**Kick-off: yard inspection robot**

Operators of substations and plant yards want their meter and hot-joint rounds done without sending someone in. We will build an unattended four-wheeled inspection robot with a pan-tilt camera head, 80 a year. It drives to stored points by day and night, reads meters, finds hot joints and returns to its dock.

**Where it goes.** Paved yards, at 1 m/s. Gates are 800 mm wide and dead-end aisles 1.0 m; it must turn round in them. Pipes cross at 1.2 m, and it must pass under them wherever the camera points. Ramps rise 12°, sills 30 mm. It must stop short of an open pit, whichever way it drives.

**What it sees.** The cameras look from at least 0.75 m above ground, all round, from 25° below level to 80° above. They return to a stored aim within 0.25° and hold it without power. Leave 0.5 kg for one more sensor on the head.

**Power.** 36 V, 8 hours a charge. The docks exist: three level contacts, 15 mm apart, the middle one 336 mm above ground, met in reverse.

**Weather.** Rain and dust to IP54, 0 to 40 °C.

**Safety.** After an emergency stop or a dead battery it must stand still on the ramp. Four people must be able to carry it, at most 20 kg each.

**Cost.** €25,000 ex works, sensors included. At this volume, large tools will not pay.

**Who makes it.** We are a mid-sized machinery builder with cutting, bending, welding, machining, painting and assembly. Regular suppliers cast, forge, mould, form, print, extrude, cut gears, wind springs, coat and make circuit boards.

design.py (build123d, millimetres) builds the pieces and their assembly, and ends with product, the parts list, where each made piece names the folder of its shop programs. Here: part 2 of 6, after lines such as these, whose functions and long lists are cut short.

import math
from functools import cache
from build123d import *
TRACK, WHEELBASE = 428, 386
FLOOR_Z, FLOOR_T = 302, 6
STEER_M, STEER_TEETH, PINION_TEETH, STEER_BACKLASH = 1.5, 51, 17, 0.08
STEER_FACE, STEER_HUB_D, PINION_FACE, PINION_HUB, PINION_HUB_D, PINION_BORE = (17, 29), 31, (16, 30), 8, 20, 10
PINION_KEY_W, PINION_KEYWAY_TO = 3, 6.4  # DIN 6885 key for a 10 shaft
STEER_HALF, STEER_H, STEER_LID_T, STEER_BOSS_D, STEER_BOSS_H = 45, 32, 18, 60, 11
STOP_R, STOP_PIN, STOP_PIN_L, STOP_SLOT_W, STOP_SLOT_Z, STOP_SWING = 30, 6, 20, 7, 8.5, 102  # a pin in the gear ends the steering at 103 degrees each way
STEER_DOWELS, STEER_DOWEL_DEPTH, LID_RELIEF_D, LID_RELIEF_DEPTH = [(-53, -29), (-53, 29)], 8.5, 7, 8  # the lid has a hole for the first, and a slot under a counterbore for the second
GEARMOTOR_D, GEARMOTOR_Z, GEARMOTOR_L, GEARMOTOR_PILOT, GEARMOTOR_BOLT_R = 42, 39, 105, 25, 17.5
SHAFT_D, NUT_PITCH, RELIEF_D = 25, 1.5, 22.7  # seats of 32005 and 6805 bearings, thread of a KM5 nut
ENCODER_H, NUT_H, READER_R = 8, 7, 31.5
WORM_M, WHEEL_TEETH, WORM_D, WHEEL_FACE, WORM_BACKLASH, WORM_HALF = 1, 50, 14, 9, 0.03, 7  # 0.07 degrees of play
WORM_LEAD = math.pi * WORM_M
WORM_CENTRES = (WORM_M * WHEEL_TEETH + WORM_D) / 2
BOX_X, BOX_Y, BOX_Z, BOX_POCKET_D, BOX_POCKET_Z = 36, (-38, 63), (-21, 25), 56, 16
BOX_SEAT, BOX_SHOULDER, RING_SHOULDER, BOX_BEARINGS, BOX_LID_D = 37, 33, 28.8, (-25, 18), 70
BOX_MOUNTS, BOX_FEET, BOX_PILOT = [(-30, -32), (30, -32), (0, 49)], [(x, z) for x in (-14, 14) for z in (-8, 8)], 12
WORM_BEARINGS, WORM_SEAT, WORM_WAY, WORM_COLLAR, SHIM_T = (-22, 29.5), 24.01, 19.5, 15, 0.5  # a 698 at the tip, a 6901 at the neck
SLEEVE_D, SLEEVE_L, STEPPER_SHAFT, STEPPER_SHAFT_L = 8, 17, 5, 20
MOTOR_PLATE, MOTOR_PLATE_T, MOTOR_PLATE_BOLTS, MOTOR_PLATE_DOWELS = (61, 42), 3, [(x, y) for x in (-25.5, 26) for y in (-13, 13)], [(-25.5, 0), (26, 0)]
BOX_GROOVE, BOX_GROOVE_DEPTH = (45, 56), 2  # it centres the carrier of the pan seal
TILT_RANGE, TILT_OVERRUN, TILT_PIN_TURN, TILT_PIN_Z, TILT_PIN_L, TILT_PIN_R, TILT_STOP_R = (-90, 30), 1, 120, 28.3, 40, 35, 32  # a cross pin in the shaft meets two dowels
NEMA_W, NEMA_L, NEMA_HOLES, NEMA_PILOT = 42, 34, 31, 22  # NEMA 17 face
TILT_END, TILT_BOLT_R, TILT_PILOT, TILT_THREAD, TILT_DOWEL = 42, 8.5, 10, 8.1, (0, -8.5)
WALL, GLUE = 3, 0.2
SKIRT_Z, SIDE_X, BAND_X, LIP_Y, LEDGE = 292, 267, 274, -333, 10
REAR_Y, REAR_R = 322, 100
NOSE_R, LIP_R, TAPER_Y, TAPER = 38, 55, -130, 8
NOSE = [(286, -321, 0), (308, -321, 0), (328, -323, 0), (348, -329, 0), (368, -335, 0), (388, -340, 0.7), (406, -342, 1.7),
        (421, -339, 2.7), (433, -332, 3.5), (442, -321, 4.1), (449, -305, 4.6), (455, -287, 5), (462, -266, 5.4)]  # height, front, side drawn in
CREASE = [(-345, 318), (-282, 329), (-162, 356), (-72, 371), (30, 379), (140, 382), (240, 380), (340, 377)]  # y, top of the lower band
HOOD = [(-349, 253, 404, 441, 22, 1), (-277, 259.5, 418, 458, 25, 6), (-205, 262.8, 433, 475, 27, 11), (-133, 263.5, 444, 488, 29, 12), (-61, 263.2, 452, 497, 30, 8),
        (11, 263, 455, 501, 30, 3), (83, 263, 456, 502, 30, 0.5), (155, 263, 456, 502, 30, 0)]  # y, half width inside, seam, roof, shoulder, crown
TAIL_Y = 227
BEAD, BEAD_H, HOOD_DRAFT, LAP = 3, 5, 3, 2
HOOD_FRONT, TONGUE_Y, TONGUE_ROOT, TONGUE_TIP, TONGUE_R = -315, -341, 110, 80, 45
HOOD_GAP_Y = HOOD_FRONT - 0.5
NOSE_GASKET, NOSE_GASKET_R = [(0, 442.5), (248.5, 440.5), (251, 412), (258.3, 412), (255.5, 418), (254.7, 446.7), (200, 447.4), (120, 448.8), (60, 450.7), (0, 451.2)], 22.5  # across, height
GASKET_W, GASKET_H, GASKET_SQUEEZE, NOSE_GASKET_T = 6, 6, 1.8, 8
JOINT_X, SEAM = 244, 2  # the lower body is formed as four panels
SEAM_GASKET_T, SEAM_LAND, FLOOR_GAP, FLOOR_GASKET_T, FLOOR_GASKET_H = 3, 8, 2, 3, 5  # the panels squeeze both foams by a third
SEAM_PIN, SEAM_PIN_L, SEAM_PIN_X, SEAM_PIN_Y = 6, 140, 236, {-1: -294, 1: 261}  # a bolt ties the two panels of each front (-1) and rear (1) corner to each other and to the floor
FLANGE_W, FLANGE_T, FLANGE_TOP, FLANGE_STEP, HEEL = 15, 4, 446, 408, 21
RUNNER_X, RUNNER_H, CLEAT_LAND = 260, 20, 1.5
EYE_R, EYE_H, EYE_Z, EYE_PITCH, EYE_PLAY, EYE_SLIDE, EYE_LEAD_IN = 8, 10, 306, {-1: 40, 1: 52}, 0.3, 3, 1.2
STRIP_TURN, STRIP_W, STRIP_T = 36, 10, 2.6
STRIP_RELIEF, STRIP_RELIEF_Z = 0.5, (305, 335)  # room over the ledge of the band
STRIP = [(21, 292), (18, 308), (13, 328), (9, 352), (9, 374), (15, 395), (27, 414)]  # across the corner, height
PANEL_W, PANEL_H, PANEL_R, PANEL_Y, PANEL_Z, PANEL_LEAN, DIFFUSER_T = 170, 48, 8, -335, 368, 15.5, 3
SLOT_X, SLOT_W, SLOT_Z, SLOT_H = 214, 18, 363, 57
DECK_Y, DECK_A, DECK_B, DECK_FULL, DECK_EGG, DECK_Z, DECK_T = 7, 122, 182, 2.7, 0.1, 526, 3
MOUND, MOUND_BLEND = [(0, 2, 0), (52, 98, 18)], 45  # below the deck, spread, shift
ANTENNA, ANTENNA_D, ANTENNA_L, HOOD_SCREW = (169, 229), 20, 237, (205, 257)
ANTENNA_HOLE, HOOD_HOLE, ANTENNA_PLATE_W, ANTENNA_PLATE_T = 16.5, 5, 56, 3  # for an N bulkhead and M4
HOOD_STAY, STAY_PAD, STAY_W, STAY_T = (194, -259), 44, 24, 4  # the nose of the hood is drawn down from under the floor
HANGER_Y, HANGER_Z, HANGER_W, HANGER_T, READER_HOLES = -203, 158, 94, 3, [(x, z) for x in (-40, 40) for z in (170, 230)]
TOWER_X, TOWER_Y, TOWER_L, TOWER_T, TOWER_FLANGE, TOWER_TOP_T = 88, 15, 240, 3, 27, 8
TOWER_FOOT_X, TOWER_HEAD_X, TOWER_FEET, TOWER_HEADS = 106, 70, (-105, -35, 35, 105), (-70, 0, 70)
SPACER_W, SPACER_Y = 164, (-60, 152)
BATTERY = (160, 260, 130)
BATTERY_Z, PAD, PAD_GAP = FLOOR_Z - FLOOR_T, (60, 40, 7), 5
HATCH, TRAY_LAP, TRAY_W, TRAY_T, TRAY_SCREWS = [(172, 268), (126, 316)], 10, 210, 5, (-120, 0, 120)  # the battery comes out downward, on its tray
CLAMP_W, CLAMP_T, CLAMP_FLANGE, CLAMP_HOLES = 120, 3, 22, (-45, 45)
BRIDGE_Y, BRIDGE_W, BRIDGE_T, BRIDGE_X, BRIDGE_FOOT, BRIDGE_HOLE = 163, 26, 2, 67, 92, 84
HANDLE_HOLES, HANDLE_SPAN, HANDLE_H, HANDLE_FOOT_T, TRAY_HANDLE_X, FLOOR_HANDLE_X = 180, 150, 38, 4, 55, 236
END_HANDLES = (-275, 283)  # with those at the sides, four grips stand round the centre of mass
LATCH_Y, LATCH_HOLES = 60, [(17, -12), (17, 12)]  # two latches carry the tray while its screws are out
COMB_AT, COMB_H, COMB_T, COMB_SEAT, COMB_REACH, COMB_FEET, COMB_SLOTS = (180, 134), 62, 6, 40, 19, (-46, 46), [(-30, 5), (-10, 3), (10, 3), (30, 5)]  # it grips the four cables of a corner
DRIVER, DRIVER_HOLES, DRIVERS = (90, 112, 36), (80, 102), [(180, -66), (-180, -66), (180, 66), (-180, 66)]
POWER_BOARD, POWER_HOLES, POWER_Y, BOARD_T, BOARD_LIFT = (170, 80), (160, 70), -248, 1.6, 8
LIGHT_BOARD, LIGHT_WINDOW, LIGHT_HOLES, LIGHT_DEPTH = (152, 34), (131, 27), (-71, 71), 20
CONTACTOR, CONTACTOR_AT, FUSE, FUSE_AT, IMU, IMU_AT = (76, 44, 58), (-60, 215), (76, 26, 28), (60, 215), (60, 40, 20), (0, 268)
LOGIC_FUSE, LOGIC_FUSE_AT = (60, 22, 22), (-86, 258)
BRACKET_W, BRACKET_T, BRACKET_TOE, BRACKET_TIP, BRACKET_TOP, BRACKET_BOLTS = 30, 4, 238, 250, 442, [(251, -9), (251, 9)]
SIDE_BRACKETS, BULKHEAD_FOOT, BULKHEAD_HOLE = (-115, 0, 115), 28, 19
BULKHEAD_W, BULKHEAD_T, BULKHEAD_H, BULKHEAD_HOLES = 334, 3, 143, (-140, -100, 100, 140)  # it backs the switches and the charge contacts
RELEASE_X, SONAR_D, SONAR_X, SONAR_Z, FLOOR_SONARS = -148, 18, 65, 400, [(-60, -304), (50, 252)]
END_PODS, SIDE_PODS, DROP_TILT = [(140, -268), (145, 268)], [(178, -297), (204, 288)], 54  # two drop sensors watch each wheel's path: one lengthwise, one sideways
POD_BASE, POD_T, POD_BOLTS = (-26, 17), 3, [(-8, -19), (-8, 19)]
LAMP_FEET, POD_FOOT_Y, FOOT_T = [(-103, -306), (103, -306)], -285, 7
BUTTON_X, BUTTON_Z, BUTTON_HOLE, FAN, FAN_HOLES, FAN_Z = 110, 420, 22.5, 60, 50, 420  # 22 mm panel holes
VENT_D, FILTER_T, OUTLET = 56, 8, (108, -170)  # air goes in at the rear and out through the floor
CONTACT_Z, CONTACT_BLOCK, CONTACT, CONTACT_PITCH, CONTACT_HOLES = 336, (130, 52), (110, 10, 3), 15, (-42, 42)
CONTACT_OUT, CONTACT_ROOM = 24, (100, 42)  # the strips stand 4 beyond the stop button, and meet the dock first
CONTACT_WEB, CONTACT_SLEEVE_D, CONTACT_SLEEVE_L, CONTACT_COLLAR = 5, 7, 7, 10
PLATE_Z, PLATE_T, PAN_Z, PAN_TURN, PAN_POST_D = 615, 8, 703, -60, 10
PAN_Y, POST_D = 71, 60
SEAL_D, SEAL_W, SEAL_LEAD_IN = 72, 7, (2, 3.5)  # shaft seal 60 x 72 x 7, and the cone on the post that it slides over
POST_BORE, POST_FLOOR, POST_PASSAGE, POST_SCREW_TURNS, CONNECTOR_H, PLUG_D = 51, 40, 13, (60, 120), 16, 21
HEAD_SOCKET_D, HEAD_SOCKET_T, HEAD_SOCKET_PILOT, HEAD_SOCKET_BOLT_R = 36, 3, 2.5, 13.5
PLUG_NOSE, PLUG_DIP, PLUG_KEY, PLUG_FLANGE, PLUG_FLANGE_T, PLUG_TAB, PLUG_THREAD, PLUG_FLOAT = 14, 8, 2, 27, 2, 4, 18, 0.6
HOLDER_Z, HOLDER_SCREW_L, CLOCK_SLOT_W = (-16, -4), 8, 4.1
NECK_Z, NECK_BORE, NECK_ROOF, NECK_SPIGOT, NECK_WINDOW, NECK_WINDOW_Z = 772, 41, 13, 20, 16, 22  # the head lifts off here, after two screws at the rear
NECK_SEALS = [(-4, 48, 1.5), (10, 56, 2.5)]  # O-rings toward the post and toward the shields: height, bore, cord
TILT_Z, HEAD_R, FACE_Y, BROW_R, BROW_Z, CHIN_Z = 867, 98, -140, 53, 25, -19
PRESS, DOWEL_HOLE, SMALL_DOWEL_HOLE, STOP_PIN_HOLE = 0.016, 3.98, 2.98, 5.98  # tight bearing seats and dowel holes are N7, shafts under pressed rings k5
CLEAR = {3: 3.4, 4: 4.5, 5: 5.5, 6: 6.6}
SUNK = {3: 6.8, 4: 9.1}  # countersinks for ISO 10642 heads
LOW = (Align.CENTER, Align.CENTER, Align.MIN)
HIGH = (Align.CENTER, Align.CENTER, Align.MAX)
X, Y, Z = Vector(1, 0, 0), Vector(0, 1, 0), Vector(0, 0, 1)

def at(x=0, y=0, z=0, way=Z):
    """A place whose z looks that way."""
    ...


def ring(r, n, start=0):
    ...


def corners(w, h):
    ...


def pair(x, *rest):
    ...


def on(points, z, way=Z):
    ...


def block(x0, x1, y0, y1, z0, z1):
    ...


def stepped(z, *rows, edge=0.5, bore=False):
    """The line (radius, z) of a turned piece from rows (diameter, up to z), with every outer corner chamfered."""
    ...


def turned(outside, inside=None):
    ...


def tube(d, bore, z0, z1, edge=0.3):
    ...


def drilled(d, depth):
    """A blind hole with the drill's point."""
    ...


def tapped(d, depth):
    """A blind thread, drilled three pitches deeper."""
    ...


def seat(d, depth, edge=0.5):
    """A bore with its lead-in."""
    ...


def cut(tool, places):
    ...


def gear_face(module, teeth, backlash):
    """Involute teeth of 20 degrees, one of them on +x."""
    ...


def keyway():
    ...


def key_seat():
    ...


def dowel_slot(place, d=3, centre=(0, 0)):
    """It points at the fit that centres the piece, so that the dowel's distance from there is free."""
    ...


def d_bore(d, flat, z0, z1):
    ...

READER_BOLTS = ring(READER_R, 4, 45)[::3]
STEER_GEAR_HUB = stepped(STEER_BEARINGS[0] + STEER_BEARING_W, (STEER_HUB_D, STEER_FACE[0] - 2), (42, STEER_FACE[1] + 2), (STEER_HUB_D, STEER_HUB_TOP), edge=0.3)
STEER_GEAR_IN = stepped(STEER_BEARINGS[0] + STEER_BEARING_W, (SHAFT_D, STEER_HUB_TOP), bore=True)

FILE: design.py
def make_steering_gear():
    with BuildPart() as p:
        add(turned(STEER_GEAR_HUB))
        extrude(Pos(0, 0, STEER_FACE[0]) * gear_face(STEER_M, STEER_TEETH, STEER_BACKLASH), STEER_FACE[1] - STEER_FACE[0], dir=Z)
        add([turned(STEER_GEAR_IN), keyway()], mode=Mode.SUBTRACT)
        with Locations((STOP_R, 0)):
            Hole(STOP_PIN_HOLE / 2)
    return p.part


PINION_OUT = stepped(PINION_HUB, (PINION_HUB_D, PINION_FACE[0] + 1), edge=0.3)
PINION_IN = stepped(PINION_HUB, (PINION_BORE, PINION_FACE[1]), bore=True)
PINION_SCREW = at(0, PINION_HUB_D / 2, (PINION_HUB + PINION_FACE[0]) / 2, Y)


def make_steering_pinion():
    with BuildPart() as p:
        add(turned(PINION_OUT))
        extrude(Pos(0, 0, PINION_FACE[0]) * gear_face(STEER_M, PINION_TEETH, STEER_BACKLASH), PINION_FACE[1] - PINION_FACE[0], dir=Z)
        add([turned(PINION_IN), block(0, PINION_KEYWAY_TO, -PINION_KEY_W / 2, PINION_KEY_W / 2, 0, STEER_H)], mode=Mode.SUBTRACT)
        with Locations(PINION_SCREW):
            Hole(2, 8)
    return p.part


def make_gearmotor():
    with BuildPart() as p:
        add(turned(stepped(-3, (GEARMOTOR_PILOT - 0.04, 0), (GEARMOTOR_D, 46), (40, 48), (GEARMOTOR_D, 92), (38, GEARMOTOR_L)), [(5.05, -3), (5.05, 20), (0, 20), (0, GEARMOTOR_L)]))
        add(block(-26, -18, -8, 8, 84, 100))  # socket
        with Locations(*on(ring(GEARMOTOR_BOLT_R, 4, 45), 0, -Z)):
            Hole(1.5, 8)
    return p.part


def make_gearmotor_shaft():
    """With its key."""
    return tube(PINION_BORE, 0, PINION_HUB - GEARMOTOR_Z, 19.95) + block(0, PINION_KEYWAY_TO - 0.2, -PINION_KEY_W / 2, PINION_KEY_W / 2, -29, -9)


def make_encoder_ring():
    return turned(stepped(0, (RING_SHOULDER, 2), (44, 6), (30, ENCODER_H), edge=0.3), stepped(0, (SHAFT_D, ENCODER_H), bore=True))


def make_encoder_reader():
    with BuildPart() as p:
        with BuildSketch():
            Circle(35)
            Circle(24, mode=Mode.SUBTRACT)
            Polygon((0, 0), (40, -56), (40, 56), align=None, mode=Mode.INTERSECT)
            with Locations(*READER_BOLTS):
                Circle(CLEAR[3] / 2, mode=Mode.SUBTRACT)
        extrude(amount=2)
        add(block(23, 34, -9, 9, 2, 7))
    return p.part


def make_lock_nut():
    with BuildPart() as p:
        add(tube(38, SHAFT_D, 0, NUT_H, edge=0.8))
        with PolarLocations(19, 4):
            Box(4, 5, 20, mode=Mode.SUBTRACT)
    return p.part


# ======== Worm box, post and tilt shaft
LID_BOLTS = ring(READER_R, 4, 45)
NEMA_BOLTS = corners(NEMA_HOLES, NEMA_HOLES)
MOTOR_FACE = Plane((BOX_X, WORM_CENTRES, 0), x_dir=Y, z_dir=X).location
TILT_CLEAR = TILT_OVERRUN + math.degrees(math.asin((STOP_PIN + 4) / 2 / TILT_STOP_R))
TILT_STOPS = [ring(TILT_STOP_R, 1, TILT_PIN_TURN + end + k * TILT_CLEAR)[0] for end, k in zip(TILT_RANGE, (-1, 1))]
PLATE_THREAD, PLATE_DOWEL_DEPTH = 5.8, 6
BOX_RELIEF = (BOX_BEARINGS[0] - 9, BOX_BEARINGS[0] - 6)
THREAD_END = [(SHAFT_D, BOX_RELIEF[0]), (RELIEF_D, BOX_RELIEF[1]), (SHAFT_D, BOX_Z[1])]


def box_outline():
    with BuildSketch() as s:
        with Locations((0, sum(BOX_Y) / 2)):
            RectangleRounded(2 * BOX_X, BOX_Y[1] - BOX_Y[0], 2)
    return s.sketch


def make_worm_housing():
    with BuildPart() as p:
        extrude(Pos(0, 0, BOX_Z[0]) * box_outline(), BOX_Z[1] - BOX_Z[0], dir=Z)
        cut(seat(BOX_POCKET_D, BOX_POCKET_Z - BOX_Z[0]), [at(z=BOX_Z[0], way=-Z)])
        cut(seat(BOX_SEAT - PRESS, 7), [at(z=BOX_Z[1])])
        Hole(BOX_SHOULDER / 2)
        add(tube(*BOX_GROOVE[::-1], BOX_Z[1] - BOX_GROOVE_DEPTH, BOX_Z[1], edge=0), mode=Mode.SUBTRACT)
        cut(seat(WORM_SEAT, BOX_X - WORM_BEARINGS[1] + 1), [MOTOR_FACE])
        with Locations(MOTOR_FACE):
            Hole(WORM_WAY / 2, BOX_X - WORM_BEARINGS[0] - 7)
            CounterBoreHole(7.5, (19 - PRESS) / 2, BOX_X - WORM_BEARINGS[0], BOX_X - WORM_BEARINGS[0] + 2)
        cut(tapped(3, PLATE_THREAD), [MOTOR_FACE * Pos(*q) for q in MOTOR_PLATE_BOLTS])
        cut(drilled(SMALL_DOWEL_HOLE, PLATE_DOWEL_DEPTH), [MOTOR_FACE * Pos(*q) for q in MOTOR_PLATE_DOWELS])
        cut(drilled(DOWEL_HOLE, STEER_DOWEL_DEPTH), on(TILT_STOPS, BOX_Z[1]))
        cut(tapped(3, 7), on(LID_BOLTS, BOX_Z[0], -Z))
        cut(tapped(5, 11), on(BOX_MOUNTS, BOX_Z[1]) + on(BOX_MOUNTS, BOX_Z[0], -Z))
        cut(tapped(4, 8), [at(x, BOX_Y[0], z, -Y) for x, z in BOX_FEET])
        cut(seat(BOX_PILOT, 2.5), [at(0, BOX_Y[0], 0, -Y)])
    return p.part


def make_motor_plate():
    """It carries the stepper by its front face, and shuts the worm's neck bearing in. One dowel sets it in a round hole, the other in a slot."""
    with BuildPart() as p:
        with BuildSketch():
            with Locations((BOX_Y[1] - WORM_CENTRES - MOTOR_PLATE[0] / 2, 0)):
                RectangleRounded(*MOTOR_PLATE, 2)
        extrude(amount=MOTOR_PLATE_T)
        for d, points in ((NEMA_PILOT, [(0, 0)]), (CLEAR[3], MOTOR_PLATE_BOLTS), (3, MOTOR_PLATE_DOWELS[:1])):
            with Locations(*points):
                Hole(d / 2)
        extrude(dowel_slot(MOTOR_PLATE_DOWELS[1]), MOTOR_PLATE_T, dir=Z, mode=Mode.SUBTRACT)
        with Locations(*on(NEMA_BOLTS, 0, -Z)):
            CounterSinkHole(CLEAR[3] / 2, SUNK[3] / 2, counter_sink_angle=90)
    return p.part


WORM_LID_OUT = stepped(BOX_BEARINGS[0], (BOX_LID_D, BOX_Z[0]), (BOX_POCKET_D - 0.04, -BOX_POCKET_Z))
WORM_LID_IN = stepped(BOX_BEARINGS[0], (BOX_SEAT - PRESS, BOX_BEARINGS[0] + 7), (BOX_SHOULDER, -BOX_POCKET_Z), bore=True)


def make_worm_lid():
    with BuildPart() as p:
        add(turned(WORM_LID_OUT, WORM_LID_IN))
        with Locations(*LID_BOLTS):
            Hole(CLEAR[3] / 2, 40)
    return p.part


WORM_ROOT = WORM_D - 2.5 * WORM_M
WORM_END = WORM_BEARINGS[1] + 6
WORM_OUT = stepped(WORM_BEARINGS[0], (7.99, WORM_BEARINGS[0] + 6 + SHIM_T), (WORM_ROOT - 0.2, -WORM_HALF), (WORM_D + 2 * WORM_M, WORM_HALF), (WORM_ROOT - 0.2, WORM_HALF + 6), (WORM_COLLAR, WORM_BEARINGS[1]),
                   (12 + 2 * PRESS / 3, WORM_END), edge=0.4)


def make_worm():
    """A duplex worm: the shims at its two ends shift it along its axis, which sets the backlash and takes up wear."""
    # Both flanks are drawn with the mean lead
    slope, root, top = math.tan(math.radians(20)), WORM_ROOT / 2, WORM_D / 2 + WORM_M + 0.3
    half = lambda r: WORM_LEAD / 4 + (r - WORM_D / 2) * slope
    with BuildPart() as groove:
        with BuildLine():
            path = Helix(WORM_LEAD, WORM_LEAD, WORM_D / 2)
        with BuildSketch(Plane.XZ):
            Polygon((root, -half(root)), (top, -half(top)), (top, half(top)), (root, half(root)), align=None)
        sweep(path=path, is_frenet=True)
    with BuildPart() as p:
        add(turned(WORM_OUT))
        for k in range(-3, 3):
            cut(groove.part, [at(z=k * WORM_LEAD)])
        cut(d_bore(SLEEVE_D, 3.3, -SLEEVE_L - 1, 0), [at(z=WORM_END)])
    return p.part


def make_worm_sleeve():
    """The elastic coupling in the worm's hollow end: it takes the flat of the motor's shaft, and 0.2 of offset."""
    with BuildPart() as p:
        add(d_bore(SLEEVE_D, 3.3, -SLEEVE_L, 0))
        add(d_bore(STEPPER_SHAFT - 0.1, 1.95, -SLEEVE_L, 0), mode=Mode.SUBTRACT)
    return p.part


WHEEL_HUB = stepped(-BOX_BEARINGS[1], (RING_SHOULDER, -15), (38, 15), (RING_SHOULDER, BOX_BEARINGS[1]), edge=0.3)


def make_worm_wheel():
    """The rim is throated, and each gap follows the worm's thread round it."""
    pitch, throat, wrap = WORM_M * WHEEL_TEETH / 2, WORM_D / 2 - WORM_M, 0.18
    base = pitch * math.cos(math.radians(20))
    inv = lambda r: math.tan(a := math.acos(base / r)) - a
    flank = [ring(r, 1, math.degrees((WORM_LEAD / 2 + WORM_BACKLASH) / (2 * pitch) - inv(pitch) + inv(r)))[0] for r in (pitch + WORM_M * k for k in (-1.25, -0.7, 0, 0.7, 1.4))]
    screwed = lambda turns: Pos(WORM_CENTRES, WORM_LEAD * turns, 0) * Rot(0, 360 * turns, 0) * Pos(-WORM_CENTRES, 0, 0)
    with BuildSketch() as section:
        with BuildLine():
            left, right = Spline(flank), Spline([(x, -y) for x, y in flank])
            Line(left @ 0, right @ 0)
            Line(left @ 1, right @ 1)
        make_face()
    with BuildPart() as gap:
        loft([screwed(wrap * k / 3) * section.sketch for k in range(-3, 4)])
    with BuildPart() as p:
        with BuildSketch(Plane.XZ):
            Rectangle(pitch + 1.75 * WORM_M, WHEEL_FACE, align=(Align.MIN, Align.CENTER))
            with Locations((WORM_CENTRES, 0)):
                Circle(throat, mode=Mode.SUBTRACT)
        revolve(axis=Axis.Z)
        add([Rot(0, 0, 360 * (k + 0.5) / WHEEL_TEETH) * gap.part for k in range(WHEEL_TEETH)], mode=Mode.SUBTRACT)
        add(turned(WHEEL_HUB))
        add([turned(stepped(-BOX_BEARINGS[1], (SHAFT_D, BOX_BEARINGS[1]), bore=True)), keyway()], mode=Mode.SUBTRACT)
    return p.part


def make_stepper():
    with BuildPart() as p:
        Box(NEMA_W, NEMA_W, NEMA_L, align=LOW)
        chamfer(p.edges().filter_by(Axis.Z), 4)
        add(tube(NEMA_PILOT - 0.05, 16, -2, 0))
        add(block(-27, -21, -8, 8, 20, 30))  # socket
        Hole(2.55, 20)
        with Locations(*on(NEMA_BOLTS, 0, -Z)):
            Hole(1.5, 4.5)
    return p.part


def make_stepper_shaft():
    return tube(STEPPER_SHAFT, 0, -STEPPER_SHAFT_L, 19.95) - block(2, 3, -3, 3, -STEPPER_SHAFT_L - 1, -3)


POST_TOP, POST_SHOULDER = NECK_Z - PAN_Z, BOX_Z[1] + 4
POST_OUT = [*stepped(-TILT_END, *THREAD_END, (RING_SHOULDER, POST_SHOULDER), (POST_D, POST_TOP))[:-4], (POST_D / 2 - SEAL_LEAD_IN[0], POST_SHOULDER), (POST_D / 2, POST_SHOULDER + SEAL_LEAD_IN[1]),
            *stepped(0, (POST_D, POST_TOP))[2:]]
POST_IN = [*stepped(-TILT_END, (POST_PASSAGE, POST_TOP), bore=True)[:2], (POST_PASSAGE / 2, POST_FLOOR), (HEAD_SOCKET_D / 2, POST_FLOOR),
           *stepped(POST_FLOOR, (HEAD_SOCKET_D, POST_FLOOR + HEAD_SOCKET_PILOT), (POST_BORE, POST_TOP), bore=True)[2:]]
POST_WAYS = [X.rotate(Axis.Z, a) for a in POST_SCREW_TURNS]
POST_SCREWS = [Rot(0, 0, -PAN_TURN) * at(*(w * POST_D / 2 + Z * (POST_TOP - NECK_SPIGOT / 2)), w) for w in POST_WAYS]
CLOCK_PIN = Rot(0, 0, -PAN_TURN) * at(0, POST_D / 2, POST_TOP - NECK_SPIGOT / 2, Y)
HEAD_SOCKET = Rot(0, 0, -PAN_TURN) * Pos(0, 0, POST_FLOOR)
HEAD_SOCKET_BOLTS, HEAD_SOCKET_DOWEL = pair(HEAD_SOCKET_BOLT_R, 0), (0, HEAD_SOCKET_BOLT_R)


def make_post():
    with BuildPart() as p:
        add(turned(POST_OUT, POST_IN))
        add(key_seat(), mode=Mode.SUBTRACT)
        with Locations(*POST_SCREWS):
            CounterSinkHole(CLEAR[4] / 2, SUNK[4] / 2, 8, 90)
        with Locations(CLOCK_PIN):
            Hole(DOWEL_HOLE / 2, 8)
        cut(tapped(3, PLATE_THREAD), [HEAD_SOCKET * Pos(*q) for q in HEAD_SOCKET_BOLTS])
        cut(drilled(SMALL_DOWEL_HOLE, PLATE_DOWEL_DEPTH), [HEAD_SOCKET * Pos(*HEAD_SOCKET_DOWEL)])
    return p.part


NECK_H = TILT_Z + BOX_Y[0] - NECK_Z
NECK_GROOVES = [(z - 0.68 * cord, z + 0.68 * cord, bore + 0.6) for z, bore, cord in NECK_SEALS]  # from, to, root
NECK_OUT = stepped(-NECK_SPIGOT, *(row for d, end, (z0, z1, root) in zip((POST_BORE - 0.04, POST_D), (0, NECK_H), NECK_GROOVES) for row in ((d, z0), (root, z1), (d, end))), (BOX_PILOT - 0.04, NECK_H + 2), edge=0.3)
NECK_IN = [*stepped(-NECK_SPIGOT, (NECK_BORE, NECK_H), bore=True)[:2], (NECK_BORE / 2, NECK_H - NECK_ROOF)]
NECK_BOLTS = [(z, x) for x, z in BOX_FEET]
NECK_THREADS = [at(*(w * POST_BORE / 2 - Z * NECK_SPIGOT / 2), w) for w in (*POST_WAYS, -Y)]
NECK_WINDOW_AT = at(0, POST_D / 2, NECK_WINDOW_Z, Y)


def clock_slot():
    """The spigot rides on the post's pin until this slot finds it, 4 before the plug meets its socket."""
    with BuildSketch(facing(POST_D / 2)) as s:
        with Locations((0, -NECK_SPIGOT)):
            SlotCenterToCenter(NECK_SPIGOT + 1, CLOCK_SLOT_W, rotation=90)
            RegularPolygon(CLOCK_SLOT_W / 2 + 1, 4)
    return s.sketch


def make_neck():
    with BuildPart() as p:
        add(turned(NECK_OUT, [*NECK_IN, (0, NECK_H - NECK_ROOF), (0, NECK_H + 2)]))
        with Locations(*on(NECK_BOLTS, NECK_H)):
            Hole(CLEAR[4] / 2, NECK_ROOF)
        with Locations(*NECK_THREADS):
            Hole(2, 8)
        with Locations(NECK_WINDOW_AT):
            Hole(NECK_WINDOW / 2, 14)
        extrude(clock_slot(), 12, dir=-Y, mode=Mode.SUBTRACT)
    return p.part


PLUG_SEAT = CONNECTOR_H + 0.1 + PLUG_FLANGE_T
PLUG_SHOULDER = POST_TOP - POST_FLOOR + HOLDER_Z[1] + 0.1


def keyed_round(d, key, reach, play=0):
    """A circle with a key toward the rear."""
    with BuildSketch() as s:
        Circle(d / 2 + play)
        Rectangle(key + 2 * play, d / 2 + reach + play, align=(Align.CENTER, Align.MIN))
    return s.sketch


def make_plug_holder():
    """The head's plug floats in it between its flange and its nut, clocked by its tab. The set screw's tip clocks the holder in the neck."""
    low, high = HOLDER_Z
    with BuildPart() as p:
        add(tube(NECK_BORE - 0.4, PLUG_D + 2 * PLUG_FLOAT, low, high))
        extrude(Pos(0, 0, low) * keyed_round(PLUG_FLANGE, PLUG_TAB, 3, PLUG_FLOAT), POST_FLOOR + PLUG_SEAT - POST_TOP - low, dir=Z, mode=Mode.SUBTRACT)
        with Locations(NECK_THREADS[2]):
            Hole(2.1, HOLDER_SCREW_L + 1)
        with Locations(*NECK_THREADS[:2]):
            Hole(3, HOLDER_SCREW_L)  # room for the tips of the post's screws
    return p.part


def make_head_socket():
    """Its flange is centred in the post's floor, and clocked by a dowel."""
    with BuildPart() as p:
        add(turned(stepped(0, (HEAD_SOCKET_D - 0.1, HEAD_SOCKET_T), (PLUG_NOSE + 6, CONNECTOR_H))))
        extrude(Pos(0, 0, CONNECTOR_H) * keyed_round(PLUG_NOSE, PLUG_KEY, 1, 0.1), PLUG_DIP + 0.2, dir=-Z, mode=Mode.SUBTRACT)
        cut(seat(PLUG_NOSE + 0.2, PLUG_DIP, 1), [at(z=CONNECTOR_H)])
        for d, points in ((CLEAR[3], HEAD_SOCKET_BOLTS), (3.05, [HEAD_SOCKET_DOWEL])):
            with Locations(*points):
                Hole(d / 2)
    return p.part


def make_head_plug():
    tip, flange = CONNECTOR_H - PLUG_DIP, PLUG_SEAT - PLUG_FLANGE_T
    with BuildPart() as p:
        add(block(-PLUG_KEY / 2, PLUG_KEY / 2, 0, PLUG_NOSE / 2 + 1, tip + 1, flange))
        chamfer(p.edges().filter_by(Axis.Y).group_by(Axis.Z)[0], 0.8)
        add([tube(PLUG_NOSE, 0, tip, PLUG_SEAT, edge=1), turned(stepped(flange, (PLUG_D, PLUG_SHOULDER), (PLUG_THREAD, 2 * CONNECTOR_H), edge=0.3))])
        extrude(Pos(0, 0, flange) * keyed_round(PLUG_FLANGE, PLUG_TAB, 3), PLUG_FLANGE_T, dir=Z)
    return p.part


TILT_PIN = Rot(0, 0, TILT_PIN_TURN) * at(TILT_PIN_R - TILT_PIN_L, 0, TILT_PIN_Z, X)
TILT_DOWELS = on([TILT_DOWEL], TILT_END) + on([TILT_DOWEL], -TILT_END, -Z)
TILT_SHAFT = stepped(-TILT_END - 2.5, (TILT_PILOT - 0.04, -TILT_END), *THREAD_END, (RING_SHOULDER, TILT_END), (TILT_PILOT - 0.04, TILT_END + 2.5))
TILT_BOLTS = ring(TILT_BOLT_R, 4, 45)
TILT_THREADS = on(TILT_BOLTS, TILT_END) + on(TILT_BOLTS, -TILT_END, -Z)


def make_tilt_shaft():
    with BuildPart() as p:
        add(turned(TILT_SHAFT))
        add(key_seat(), mode=Mode.SUBTRACT)
        cut(tapped(4, TILT_THREAD), TILT_THREADS)
        cut(drilled(SMALL_DOWEL_HOLE, PLATE_DOWEL_DEPTH), TILT_DOWELS)
        with Locations(TILT_PIN):
            Hole(STOP_PIN_HOLE / 2)
    return p.part


# ======== Body shells
def plan(half, front, rear, nose, inset=0, nose_inset=None):
    """The body from above: a round tail, and sides that draw in toward a round nose."""
    h, r, n = half - inset, REAR_R + half - SIDE_X - inset, nose - inset
    f, b, lean = front + (inset if nose_inset is None else nose_inset), rear - inset, math.radians(5)
    cx, cy = h - TAPER - n, f + n
    knee = (cx + n * math.cos(lean), cy - n * math.sin(lean))
    with BuildSketch() as s:
        with BuildLine():
            for k in (1, -1):
                RadiusArc((k * (h - r), b), (k * h, b - r), k * r)
                Line((k * h, b - r), (k * h, TAPER_Y))
                Spline((k * h, TAPER_Y), (k * knee[0], knee[1]), tangents=((0, -1), (-k * math.sin(lean), -math.cos(lean))))
                RadiusArc((k * knee[0], knee[1]), (k * cx, f), k * n)
            Line((cx, f), (-cx, f))
            Line((h - r, b), (r - h, b))
        make_face()
    return s.sketch


BAND_Y = REAR_Y + BAND_X - SIDE_X


def below(curve, drop=0):
    """All that lies under a line of the side view."""
    with BuildPart() as p:
        with BuildSketch(Plane.YZ.offset(-300)):
            with BuildLine():
                top = Spline([(y, z - drop) for y, z in curve])
                Polyline(top @ 1, (curve[-1][0], 250), (curve[0][0], 250), top @ 0)
            make_face()
        extrude(amount=600, dir=X)
    return p.part


@cache
def skin(inset):
    """The white body with its lower band, or the room in it."""
    with BuildPart() as band:
        extrude(Pos(0, 0, NOSE[0][0] - 1) * plan(BAND_X, LIP_Y, BAND_Y, LIP_R, inset), 120, dir=Z)
        add(below(CREASE, inset), mode=Mode.INTERSECT)
        chamfer(band.faces().sort_by(Axis.Z)[-1].edges(), LEDGE - 0.59 * inset)
    rows = []
    for a, (z, y, side), b in zip([NOSE[0], *NOSE], NOSE, [*NOSE[1:], NOSE[-1]]):
        lean = math.atan2(b[1] - a[1], b[0] - a[0])
        tuck = 5 * (z < 320)  # the foot of the nose lies within the band
        rows.append(Pos(0, 0, z - inset * math.sin(lean)) * plan(SIDE_X - side, y, REAR_Y, NOSE_R + tuck, inset, inset * math.cos(lean)))
    with BuildPart() as p:
        loft(rows)
        add(band.part)
    return p.part


def white_shell(*box, outer=0, inner=WALL):
    with BuildPart() as p:
        add(block(*box))
        add(skin(outer), mode=Mode.INTERSECT)
        add(skin(inner), mode=Mode.SUBTRACT)
    return p.part


def hood_section(y, half, seam, roof, shoulder, crown, inset, left=None):
    """Across the hood: bead, drafted side, shoulder, crowned roof."""
    lean, foot, top = math.tan(math.radians(HOOD_DRAFT)), seam - 60, roof - inset
    side = [(half + (seam - foot) * lean, foot), (half - BEAD_H * lean, seam + BEAD_H), (half - BEAD, seam + 2 * BEAD_H), (half - BEAD - 2, roof)]
    side = [(x + WALL - inset, z - inset * k) for (x, z), k in zip(side, (0, 0.25, 0.25, 1))]
    with BuildSketch(mode=Mode.PRIVATE) as s:
        Polygon(*side, *([(-x, z) for x, z in side[::-1]] if left is None else [(left, top), (left, foot)]), align=None)
        fillet([v for v in s.vertices() if v.Y > top - 0.1 and abs(v.X) > half - 10], shoulder - inset)
    *rest, flat = s.edges().sort_by(Axis.Y)
    ends = sorted((flat @ 0, flat @ 1), key=lambda q: q.X)
    arch = Edge.make_spline([ends[0], flat.center() + Y * crown, ends[1]], [X, X])
    return Plane.XZ.offset(-y) * Face(Wire([*rest, arch if left is None else flat]))


def oval(spread=0):
    """The deck: a full oval, a little wider at the rear."""
    points = []
    for c, s in ring(1, 32, 90):
        u, v = (math.copysign(round(abs(t), 9) ** (2 / DECK_FULL), t) for t in (c, s))
        points.append(Vector((DECK_A + spread) * u * (1 + DECK_EGG * v), DECK_Y + (DECK_B + 0.8 * spread) * v))
    return Face(Wire([Edge.make_spline(points, periodic=True)]))


@cache
def hood_body(inset):
    last, corner = HOOD[-1], SIDE_X - REAR_R
    with BuildPart() as rear:
        revolve(hood_section(TAIL_Y, *last[1:], inset, left=corner), Axis((corner, TAIL_Y, 0), Z), 90)
        extrude(rear.faces().sort_by(Axis.X)[0], corner)
        mirror(about=Plane.YZ)
        extrude(hood_section(*last, inset), TAIL_Y - last[0], dir=Y)
    with BuildPart() as mound:
        loft([Pos(0, shift, DECK_Z - DECK_T - drop - inset) * oval(spread - inset * 0.33) for drop, spread, shift in MOUND], ruled=True)
    with BuildPart() as p:
        loft([hood_section(*row, inset) for row in HOOD])
        add([rear.part, mound.part])
        fillet([e for e in p.edges(Select.NEW) if e.center().Z > 470 and abs(e.bounding_box().size.Y) > 1], MOUND_BLEND + inset)
    return p.part

def seam_line(lift=0):
    return [(row[0], row[2] + lift) for row in HOOD] + [(y, HOOD[-1][2] + lift) for y in (TAIL_Y, 299, 371)]


def hood_trim():
    """From above: the front edge with its tongue."""
    with BuildSketch() as s:
        Polygon((300, 400), (-300, 400), (-300, HOOD_FRONT), (-TONGUE_ROOT, HOOD_FRONT), (-TONGUE_TIP, TONGUE_Y), (TONGUE_TIP, TONGUE_Y), (TONGUE_ROOT, HOOD_FRONT), (300, HOOD_FRONT), align=None)
        fillet(s.vertices().group_by(Axis.Y)[0], TONGUE_R)
        fillet([v for v in s.vertices() if abs(abs(v.X) - TONGUE_ROOT) < 0.01], 8)
    return s.sketch


def spacer_outline(play=0):
    with BuildSketch() as s:
        with Locations((0, sum(SPACER_Y) / 2)):
            RectangleRounded(SPACER_W + 2 * play, SPACER_Y[1] - SPACER_Y[0] + 2 * play, 14 + play)
    return s.sketch


ROOF_Z = HOOD[-1][3]


def make_hood():
    with BuildPart() as p:
        add(hood_body(0))
        add(hood_body(WALL), mode=Mode.SUBTRACT)
        add(below(seam_line()), mode=Mode.SUBTRACT)
        extrude(hood_trim(), DECK_Z, dir=Z, mode=Mode.INTERSECT)
        extrude(spacer_outline(1), DECK_Z, dir=Z, mode=Mode.SUBTRACT)
        with Locations(*on(pair(*ANTENNA), ROOF_Z + 1)):
            Hole(ANTENNA_HOLE / 2, 10)
        with Locations(*on(pair(*HOOD_SCREW), ROOF_Z + 1)):
            Hole(HOOD_HOLE / 2, 10)
    return p.part


@cache
def hood_stay():
    """Bonded under the hood's nose; its foot is screwed to the floor from below."""
    (x, y), half = HOOD_STAY, STAY_W / 2
    with BuildPart() as p:
        add(block(x - STAY_PAD / 2, x + STAY_PAD / 2, y - STAY_PAD / 2, y + STAY_PAD / 2, HOOD[0][2], DECK_Z))
        add(Pos(0, 0, -STAY_T) * hood_body(WALL + GLUE), mode=Mode.SUBTRACT)
        add(block(x - half - 1, x + half + 1, y - half, y + half, HOOD[0][2], DECK_Z))
        add(hood_body(WALL + GLUE), mode=Mode.INTERSECT)
        add(block(x - half - 1, x + half + 1, y - half, y + half, FLOOR_Z, HOOD[1][2]))
        add(block(x - half + STAY_T - 1, x + half - STAY_T + 1, y - half, y + half - STAY_T, FLOOR_Z + FOOT_T, HOOD[1][3] - 14), mode=Mode.SUBTRACT)
        with Locations((x, y, FLOOR_Z + FOOT_T)):
            CounterBoreHole(CLEAR[4] / 2, 2.5, 6, FOOT_T)  # M4 insert
        with Locations((x, y, FLOOR_Z + 2 * FOOT_T)):
            Cylinder(5, 200, align=LOW, mode=Mode.SUBTRACT)  # way for the tool that melts it in
    return p.part


def make_left_stay():
    return hood_stay()


def make_right_stay():
    return mirror(hood_stay(), Plane.YZ)


def make_hood_gasket():
    """It runs inside the hood's bead, and presses on the upper edges of the side and rear panels."""
    with BuildPart() as p:
        add(hood_body(WALL) & block(-300, 300, HOOD_GAP_Y + NOSE_GASKET_T, 400, 400, 470))
        add(below(seam_line(LAP - GASKET_SQUEEZE + GASKET_H)), mode=Mode.INTERSECT)
        add([below(seam_line(LAP - GASKET_SQUEEZE)), hood_body(WALL + GASKET_W)], mode=Mode.SUBTRACT)
    return p.part


def facing(y):
    """Seen from the front, at that depth."""
    return Plane.XZ.offset(-y)


def make_nose_gasket():
    """A flat arch, bonded to the fascia's upper edge; the hood comes down on it."""
    with BuildPart() as p:
        with BuildSketch() as s:
            Polygon(*NOSE_GASKET, align=None)
            fillet([s.vertices().sort_by_distance(NOSE_GASKET[i])[0] for i in (1, 5)], NOSE_GASKET_R)
            mirror(about=Plane.YZ)
        extrude(amount=NOSE_GASKET_T, dir=Z)
    return p.part


PANEL = Plane((0, PANEL_Y, PANEL_Z), x_dir=X, z_dir=(-Y).rotate(Axis.X, PANEL_LEAN))


def slot_outline(play=0):
    with BuildSketch(Plane.XZ.offset(360)) as s:
        with Locations((SLOT_X, SLOT_Z)):
            RectangleRounded(SLOT_W - 2 * play, SLOT_H - 2 * play, 3.5 - play)
    return s.sketch


def panel_outline():
    with BuildSketch(Plane.XZ.offset(360)) as s:
        with Locations((0, PANEL_Z)):
            RectangleRounded(PANEL_W, PANEL_H, PANEL_R)
    return s.sketch


def make_fascia():
    with BuildPart() as p:
        add(white_shell(-JOINT_X, JOINT_X, -400, -300, SKIRT_Z, 500))
        add(block(-300, 300, HOOD_GAP_Y, 0, 410, 500), mode=Mode.SUBTRACT)
        extrude(panel_outline(), 60, dir=Y, mode=Mode.SUBTRACT)
        for x in (0, -2 * SLOT_X):
            extrude(Pos(x, 0, 0) * slot_outline(), 60, dir=Y, mode=Mode.SUBTRACT)
    return p.part


def panel_trim():
    """A side panel from the side: up to the seam, and higher in front of the hood."""
    with BuildSketch(Plane.YZ) as s:
        with BuildLine():
            seam = Spline(seam_line(LAP))
            Polyline(seam @ 1, ((seam @ 1).X, SKIRT_Z), (HOOD[0][0], SKIRT_Z), seam @ 0)
        make_face()
        with Locations((HOOD_GAP_Y, SKIRT_Z)):
            Rectangle(60, 170, align=(Align.MAX, Align.MIN))
        fillet(s.vertices().sort_by_distance((HOOD_GAP_Y, HOOD[0][2], 0))[0], 2.6)
    return s.sketch


@cache
def side_panel():
    with BuildPart() as p:
        add(white_shell(JOINT_X + SEAM, 300, -400, 400, SKIRT_Z - 1, 460))
        extrude(panel_trim(), 300, dir=X, mode=Mode.INTERSECT)
    return p.part


def make_left_panel():
    return side_panel()


def make_right_panel():
    return mirror(side_panel(), Plane.YZ)


def seam_corner(end, x0, x1, beyond):
    """The front (end -1) or rear (end 1) corner, from the wall to that far beyond the seam's pin, and up to the gaskets of the hood."""
    room = block(x0, x1, *sorted((SEAM_PIN_Y[end] - end * beyond, end * 400)), FLOOR_Z, FLANGE_TOP)
    return room - block(0, 400, HOOD_GAP_Y - 1, 0, FLANGE_STEP, 500)


def eye_levels(end, lift=0):
    return [EYE_Z + lift + i * EYE_PITCH[end] for i in range(3)]


@cache
def seam_flange(end):
    """Bonded behind the edge of the fascia or of the rear panel. Its eyes bear on the pin and their heels on the cleat, so that the gasket can't prise the seam open."""
    x, y = JOINT_X - FLANGE_W, SEAM_PIN_Y[end]
    heel, levels = y - end * HEEL, eye_levels(end, EYE_H + 1)
    with BuildPart() as p:
        add(seam_corner(end, x, JOINT_X, -EYE_R - 1))
        add(skin(WALL + GLUE + FLANGE_T) & block(x - 1, JOINT_X - FLANGE_T, -400, 400, 290, 460), mode=Mode.SUBTRACT)
        with BuildSketch(*(Plane.XY.offset(z) for z in levels)):
            Polygon((x, end * 400), (x, y - end * EYE_R), (JOINT_X - FLANGE_T, heel), (JOINT_X + SEAM, heel), (JOINT_X + SEAM, heel + end * FLANGE_T),
                    (JOINT_X, heel + end * (FLANGE_T + SEAM)), (JOINT_X, end * 400), align=None)
        extrude(amount=EYE_H, dir=Z)
        add(skin(WALL + GLUE), mode=Mode.INTERSECT)
        cut(seat(SEAM_PIN + EYE_PLAY, EYE_H, EYE_LEAD_IN), [at(SEAM_PIN_X - EYE_PLAY / 2, y, z, -Z) for z in levels])
    return p.part


@cache
def seam_cleat(end):
    """Bonded behind the end of a side panel. Its eyes are slotted, so that the panel can grow in the sun. Its runner stiffens the panel's foot beside the steering housing."""
    y, d = SEAM_PIN_Y[end], SEAM_PIN + EYE_PLAY
    with BuildPart() as p:
        add(seam_corner(end, JOINT_X + SEAM + CLEAT_LAND, 300, HEEL))
        pockets = [block(JOINT_X + SEAM + FLANGE_T, 300, -400, 400, z, z + EYE_PITCH[end] - 2 * EYE_H) for z in eye_levels(end, 2 * EYE_H)[:2]]
        add([skin(WALL + GLUE + FLANGE_T) & pocket for pocket in pockets], mode=Mode.SUBTRACT)
        add(block(RUNNER_X, 300, *sorted((y, end * (SIDE_BRACKETS[-1] + BRACKET_W / 2 + 1))), FLOOR_Z, FLOOR_Z + RUNNER_H))
        add(skin(WALL + GLUE), mode=Mode.INTERSECT)
        extrude(p.faces().sort_by(Axis.X)[0], CLEAT_LAND)  # its edge at the seam ends blunt
        add([block(JOINT_X - FLANGE_W, JOINT_X + SEAM, y - EYE_R, y + EYE_R, z, z + EYE_H) for z in eye_levels(end)])
        for grow, depth, taper in ((0, EYE_H, 0), (2 * EYE_LEAD_IN, 2 * EYE_LEAD_IN, 45)):
            with BuildSketch(*(Plane((SEAM_PIN_X + EYE_PLAY / 2, y, z)) for z in eye_levels(end))):
                SlotCenterToCenter(EYE_SLIDE, d + grow, rotation=90)
            extrude(amount=depth, taper=taper, mode=Mode.SUBTRACT)
    return p.part


def make_left_front_flange():
    return seam_flange(-1)


def make_right_front_flange():
    return mirror(seam_flange(-1), Plane.YZ)


def make_left_rear_flange():
    return seam_flange(1)


def make_right_rear_flange():
    return mirror(seam_flange(1), Plane.YZ)


def make_left_front_cleat():
    return seam_cleat(-1)


def make_right_front_cleat():
    return mirror(seam_cleat(-1), Plane.YZ)


def make_left_rear_cleat():
    return seam_cleat(1)


def make_right_rear_cleat():
    return mirror(seam_cleat(1), Plane.YZ)


def seam_gasket(end):
    """A section of the wall, from the floor gasket up, with a land behind it that lies between flange and cleat."""
    seam = Plane.YZ.offset(JOINT_X + SEAM_GASKET_T)
    section = lambda solid: seam.to_local_coords((solid & seam * Face.make_rect(900, 1200)).faces().sort_by(Axis.Y)[::end][-1])
    with BuildPart() as p:
        with BuildSketch():
            add(section(skin(WALL / 2) & seam_corner(end, JOINT_X, 300, -EYE_R - 1)))
            add(Pos(-end * SEAM_LAND, 0) * section(skin(WALL)), mode=Mode.SUBTRACT)
            add(section(side_panel()))
            Rectangle(900, 2 * FLOOR_Z - FLOOR_T + FLOOR_GASKET_H, mode=Mode.SUBTRACT)
        extrude(amount=SEAM_GASKET_T, dir=Z)
    return p.part


def make_front_gasket():
    return seam_gasket(-1)


def make_rear_gasket():
    return seam_gasket(1)


REAR_VIEW = Plane.XZ.offset(-360)
FAN_BOLTS = [(x, FAN_Z + z) for x, z in corners(FAN_HOLES, FAN_HOLES)]

SWITCHES, SONARS = [*pair(BUTTON_X, BUTTON_Z), (RELEASE_X, BUTTON_Z)], pair(SONAR_X, SONAR_Z)


def contact_opening():
    with BuildSketch(REAR_VIEW) as s:
        with Locations((0, CONTACT_Z)):
            RectangleRounded(*CONTACT_BLOCK, 6)
    return s.sketch


def make_rear_panel():
    with BuildPart() as p:
        add(white_shell(-JOINT_X, JOINT_X, 260, 400, SKIRT_Z, HOOD[-1][2] + LAP))
        with BuildSketch(REAR_VIEW):
            with Locations((0, FAN_Z)):
                Circle(VENT_D / 2)
            with Locations(*SWITCHES):
                Circle(BUTTON_HOLE / 2)
            with Locations(*SONARS):
                Circle(SONAR_D / 2 + 0.25)
            with Locations(*FAN_BOLTS):
                Circle(CLEAR[4] / 2)
        extrude(amount=60, mode=Mode.SUBTRACT)
        extrude(contact_opening(), 60, dir=-Y, mode=Mode.SUBTRACT)
    return p.part


def corner_strip():
    across = Plane((0, 0, 0), x_dir=X.rotate(Axis.Z, STRIP_TURN), z_dir=(-Y).rotate(Axis.Z, STRIP_TURN)).offset(380)
    with BuildPart() as p:
        with BuildSketch(across):
            with BuildLine():
                left = Spline([(u - STRIP_W / 2, z + 3 * (z > 390)) for u, z in STRIP])
                right = Spline([(u + STRIP_W / 2, z - 3 * (z > 390)) for u, z in STRIP])
                Line(left @ 0, right @ 0)
                Line(left @ 1, right @ 1)
            make_face()
        extrude(amount=60)
        add(skin(-GLUE - STRIP_T), mode=Mode.INTERSECT)
        add([skin(-GLUE), skin(-STRIP_RELIEF) & block(200, 300, -400, -250, *STRIP_RELIEF_Z)], mode=Mode.SUBTRACT)
        add([block(200, 300, HOOD_GAP_Y, 0, HOOD[0][2] + 6, 500), block(200, JOINT_X + SEAM, -400, 0, 250, 500)], mode=Mode.SUBTRACT)
    return p.part


def make_left_strip():
    return corner_strip()


def make_right_strip():
    return mirror(corner_strip(), Plane.YZ)


def diffuser_outline(play):
    with BuildSketch() as s:
        RectangleRounded(PANEL_W - 2 * play, PANEL_H - 0.4 - 2 * play, PANEL_R)
    return s.sketch


def make_diffuser():
    with BuildPart() as p:
        extrude(diffuser_outline(0.4), DIFFUSER_T, dir=Z)
    return p.part


def make_lamp_housing():
    with BuildPart() as p:
        with BuildSketch(PANEL):
            RectangleRounded(PANEL_W + 16, PANEL_H + 14, PANEL_R + 4)
        extrude(amount=BOARD_T - LIGHT_DEPTH)
        for x, y in LAMP_FEET:
            k = math.copysign(1, x)
            add([block(*sorted((x - k * 14, x - k * 9)), y - 18, y + 8, FLOOR_Z, PANEL_Z - 10), block(*sorted((x - k * 14, x + k * 8)), y - 12, y + 8, FLOOR_Z, FLOOR_Z + FOOT_T)])
        add(skin(WALL + GLUE), mode=Mode.INTERSECT)
        extrude(PANEL * diffuser_outline(0), -3.3, dir=PANEL.z_dir, mode=Mode.SUBTRACT)
        extrude(PANEL * diffuser_outline(4), BOARD_T + WALL - LIGHT_DEPTH, dir=PANEL.z_dir, mode=Mode.SUBTRACT)
        with Locations(*(PANEL.location * at(x, 0, BOARD_T - LIGHT_DEPTH, -Z) for x in LIGHT_HOLES)):
            Cylinder(4, 10, align=HIGH)
            Hole(1.15, 11)
        with BuildSketch(PANEL):  # the board shines through the back
            RectangleRounded(*LIGHT_WINDOW, 2)
        extrude(amount=-LIGHT_DEPTH, mode=Mode.SUBTRACT)
        with Locations(*on(LAMP_FEET, FLOOR_Z + FOOT_T)):
            CounterBoreHole(CLEAR[4] / 2, 2.5, 6, FOOT_T)  # M4 inserts
    return p.part


RANGER, RANGER_Y = (11, 20, 22), -327


def slot_insert():
    """The dark insert behind a slot: it holds a range sensor, and ties the fascia to the floor."""
    with BuildPart() as plug:
        extrude(slot_outline(0.3), 40, dir=Y)
        add(skin(1.5), mode=Mode.INTERSECT)
    with BuildPart() as p:
        add(block(SLOT_X - 14, SLOT_X + 14, -350, -315, SLOT_Z - 33, SLOT_Z + 36))
        add([block(SLOT_X - 14, SLOT_X - 9, -318, POD_FOOT_Y + 8, FLOOR_Z, SLOT_Z - 14), block(SLOT_X - 14, SLOT_X + 9, -305, POD_FOOT_Y + 8, FLOOR_Z, FLOOR_Z + FOOT_T)])
        add(skin(WALL + GLUE), mode=Mode.INTERSECT)
        add(plug.part)
        add(block(SLOT_X - RANGER[0] / 2 - GLUE, SLOT_X + RANGER[0] / 2 + GLUE, -350, -300, SLOT_Z - RANGER[2] / 2 - GLUE, SLOT_Z + RANGER[2] / 2 + GLUE), mode=Mode.SUBTRACT)
        with Locations((SLOT_X, POD_FOOT_Y, FLOOR_Z + FOOT_T)):
            CounterBoreHole(CLEAR[4] / 2, 2.5, 6, FOOT_T)  # M4 insert
    return p.part


def make_left_insert():
    return slot_insert()


def make_right_insert():
    return mirror(slot_insert(), Plane.YZ)


CONTACT_BOLTS = [(x, k * CONTACT_PITCH) for k in (-1, 0, 1) for x in CONTACT_HOLES]


def make_contact_block():
    """z points to the rear, from the inner face of the rear panel; the flange bears on the bulkhead."""
    with BuildPart() as p:
        with BuildSketch():
            RectangleRounded(CONTACT_BLOCK[0] + 16, CONTACT_BLOCK[1] + 4, 8)
        extrude(amount=REAR_Y - BAND_Y + GLUE)
        with BuildSketch():
            RectangleRounded(CONTACT_BLOCK[0] - 0.6, CONTACT_BLOCK[1] - 0.6, 6)
        extrude(amount=CONTACT_OUT + 2)
        with BuildSketch(Plane.XY.offset(CONTACT_OUT - CONTACT_WEB)):
            RectangleRounded(*CONTACT_ROOM, 4)
        extrude(amount=-40, mode=Mode.SUBTRACT)
        with Locations(*((0, k * CONTACT_PITCH, CONTACT_OUT) for k in (-1, 0, 1))):
            Box(CONTACT[0] + 0.6, CONTACT[1] + 0.6, 5, align=LOW, mode=Mode.SUBTRACT)
        with Locations(*CONTACT_BOLTS):
            Hole(CONTACT_SLEEVE_D / 2 + GLUE)
    return p.part


CONTACT_SLEEVE_OUT = stepped(-CONTACT_SLEEVE_L, (CONTACT_COLLAR, -CONTACT_WEB - GLUE), (CONTACT_SLEEVE_D, 0), edge=0.2)


def make_contact_sleeve():
    """It carries the charge current and the screw's force from strip to lug, so that no plastic lies in the joint."""
    with BuildPart() as p:
        add(turned(CONTACT_SLEEVE_OUT))
        Hole(CLEAR[3] / 2)
    return p.part


def make_contact_strip():
    with BuildPart() as p:
        with BuildSketch():
            RectangleRounded(*CONTACT[:2], 1)
        extrude(amount=CONTACT[2])
        with Locations(*((x, 0, CONTACT[2]) for x in CONTACT_HOLES)):
            CounterSinkHole(CLEAR[3] / 2, SUNK[3] / 2, counter_sink_angle=90)
    return p.part


# ======== Frame
STATIONS = [Pos(a * TRACK / 2, b * WHEELBASE / 2, FLOOR_Z) * Rot(0, 0, 90 - 90 * a) for b in (-1, 1) for a in (1, -1)]
BRACKETS = [Pos(0, y, 0) * Rot(0, 0, a) for a in (0, 180) for y in SIDE_BRACKETS]
BULKHEAD, BULKHEAD_BOLTS = Pos(0, REAR_Y - WALL, FLOOR_Z) * Rot(0, 0, 90), [(-BULKHEAD_HOLE, y) for y in BULKHEAD_HOLES]
SEAM_PINS = [q for y in SEAM_PIN_Y.values() for q in pair(SEAM_PIN_X, y)]
DROP_REACH = (FLOOR_Z - FLOOR_T / 2) * math.tan(math.radians(DROP_TILT))  # from a window in the floor to the spot on the ground, which lies in the middle of the wheel's path
DROP_SENSORS = [(x, y, math.copysign(math.degrees(math.acos((TRACK / 2 - x) / DROP_REACH)), y)) for x, y in END_PODS]  # x, y, bearing
DROP_SENSORS += [(x, y, math.degrees(math.asin((math.copysign(WHEELBASE / 2, y) - y) / DROP_REACH))) for x, y in SIDE_PODS]
PODS = [Pos(k * x, y, FLOOR_Z) * Rot(0, 0, 90 + k * (bearing - 90)) for x, y, bearing in DROP_SENSORS for k in (1, -1)]
TOWERS = [Pos(0, TOWER_Y, FLOOR_Z) * Rot(0, 0, a) for a in (0, 180)]
CLAMPS = [Pos(0, TOWER_Y, BATTERY_Z) * Rot(0, 0, a) for a in (-90, 90)]
CLAMP_BOLTS = [(BATTERY[1] / 2 + 16, y) for y in CLAMP_HOLES]
HANGER_BOLTS = pair(32, HANGER_Y + 24)


def spread(frames, points):
    return [(round((f * Pos(*q)).position.X, 3), round((f * Pos(*q)).position.Y, 3)) for f in frames for q in points]


def around(centre, points):
    return [(centre[0] + x, centre[1] + y) for x, y in points]


def ears(size):
    return pair(size[0] / 2 - 6, 0)


TOWER_FOOT_BOLTS = spread(TOWERS, [(TOWER_FOOT_X, y) for y in TOWER_FEET])
DRIVER_BOLTS = [q for c in DRIVERS for q in around(c, corners(*DRIVER_HOLES))]
POWER_BOLTS = around((0, POWER_Y), corners(*POWER_HOLES))
UNIT_BOLTS = [q for size, c in ((CONTACTOR, CONTACTOR_AT), (FUSE, FUSE_AT), (IMU, IMU_AT), (LOGIC_FUSE, LOGIC_FUSE_AT)) for q in around(c, ears(size))]
FASCIA_BOLTS = LAMP_FEET + pair(SLOT_X, POD_FOOT_Y)
PANEL_BOLTS, REAR_BOLTS = spread(BRACKETS, BRACKET_BOLTS), spread([BULKHEAD], BULKHEAD_BOLTS)
HANDLES = [Pos(x, y, z) for x, y, z in pair(TRAY_HANDLE_X, TOWER_Y, BATTERY_Z - TRAY_T) + pair(FLOOR_HANDLE_X, 0, FLOOR_Z - FLOOR_T)]
HANDLES += [Pos(0, y, FLOOR_Z - FLOOR_T) * Rot(0, 0, 90) for y in END_HANDLES]
HANDLE_BOLTS = [(0, k * HANDLE_HOLES / 2) for k in (-1, 1)]
LATCHES = [t * Pos(TRAY_W / 2, LATCH_Y, -FLOOR_T) for t in TOWERS]
LATCH_BOLTS, BRIDGE_BOLTS = spread(LATCHES, LATCH_HOLES), pair(BRIDGE_HOLE, BRIDGE_Y)
TRAY_THREADS = spread(CLAMPS, CLAMP_BOLTS) + spread(HANDLES[:2], HANDLE_BOLTS)
TRAY_BOLTS = spread(TOWERS, [(HATCH[0][0] / 2 + TRAY_LAP, y) for y in TRAY_SCREWS])
COMBS = [Pos(a * COMB_AT[0], b * COMB_AT[1], FLOOR_Z) * Rot(0, 0, 90 + 90 * b) for b in (-1, 1) for a in (1, -1)]
COMB_BOLTS = spread(COMBS, [(x, 0) for x in COMB_FEET])
FLOOR_THREADS = {3: POWER_BOLTS, 4: DRIVER_BOLTS + UNIT_BOLTS + HANGER_BOLTS + COMB_BOLTS + LATCH_BOLTS + BRIDGE_BOLTS + around(OUTLET, corners(FAN_HOLES, FAN_HOLES)) + spread(PODS, POD_BOLTS),
                 5: TOWER_FOOT_BOLTS + TRAY_BOLTS + spread(HANDLES[2:], HANDLE_BOLTS), SEAM_PIN: SEAM_PINS}
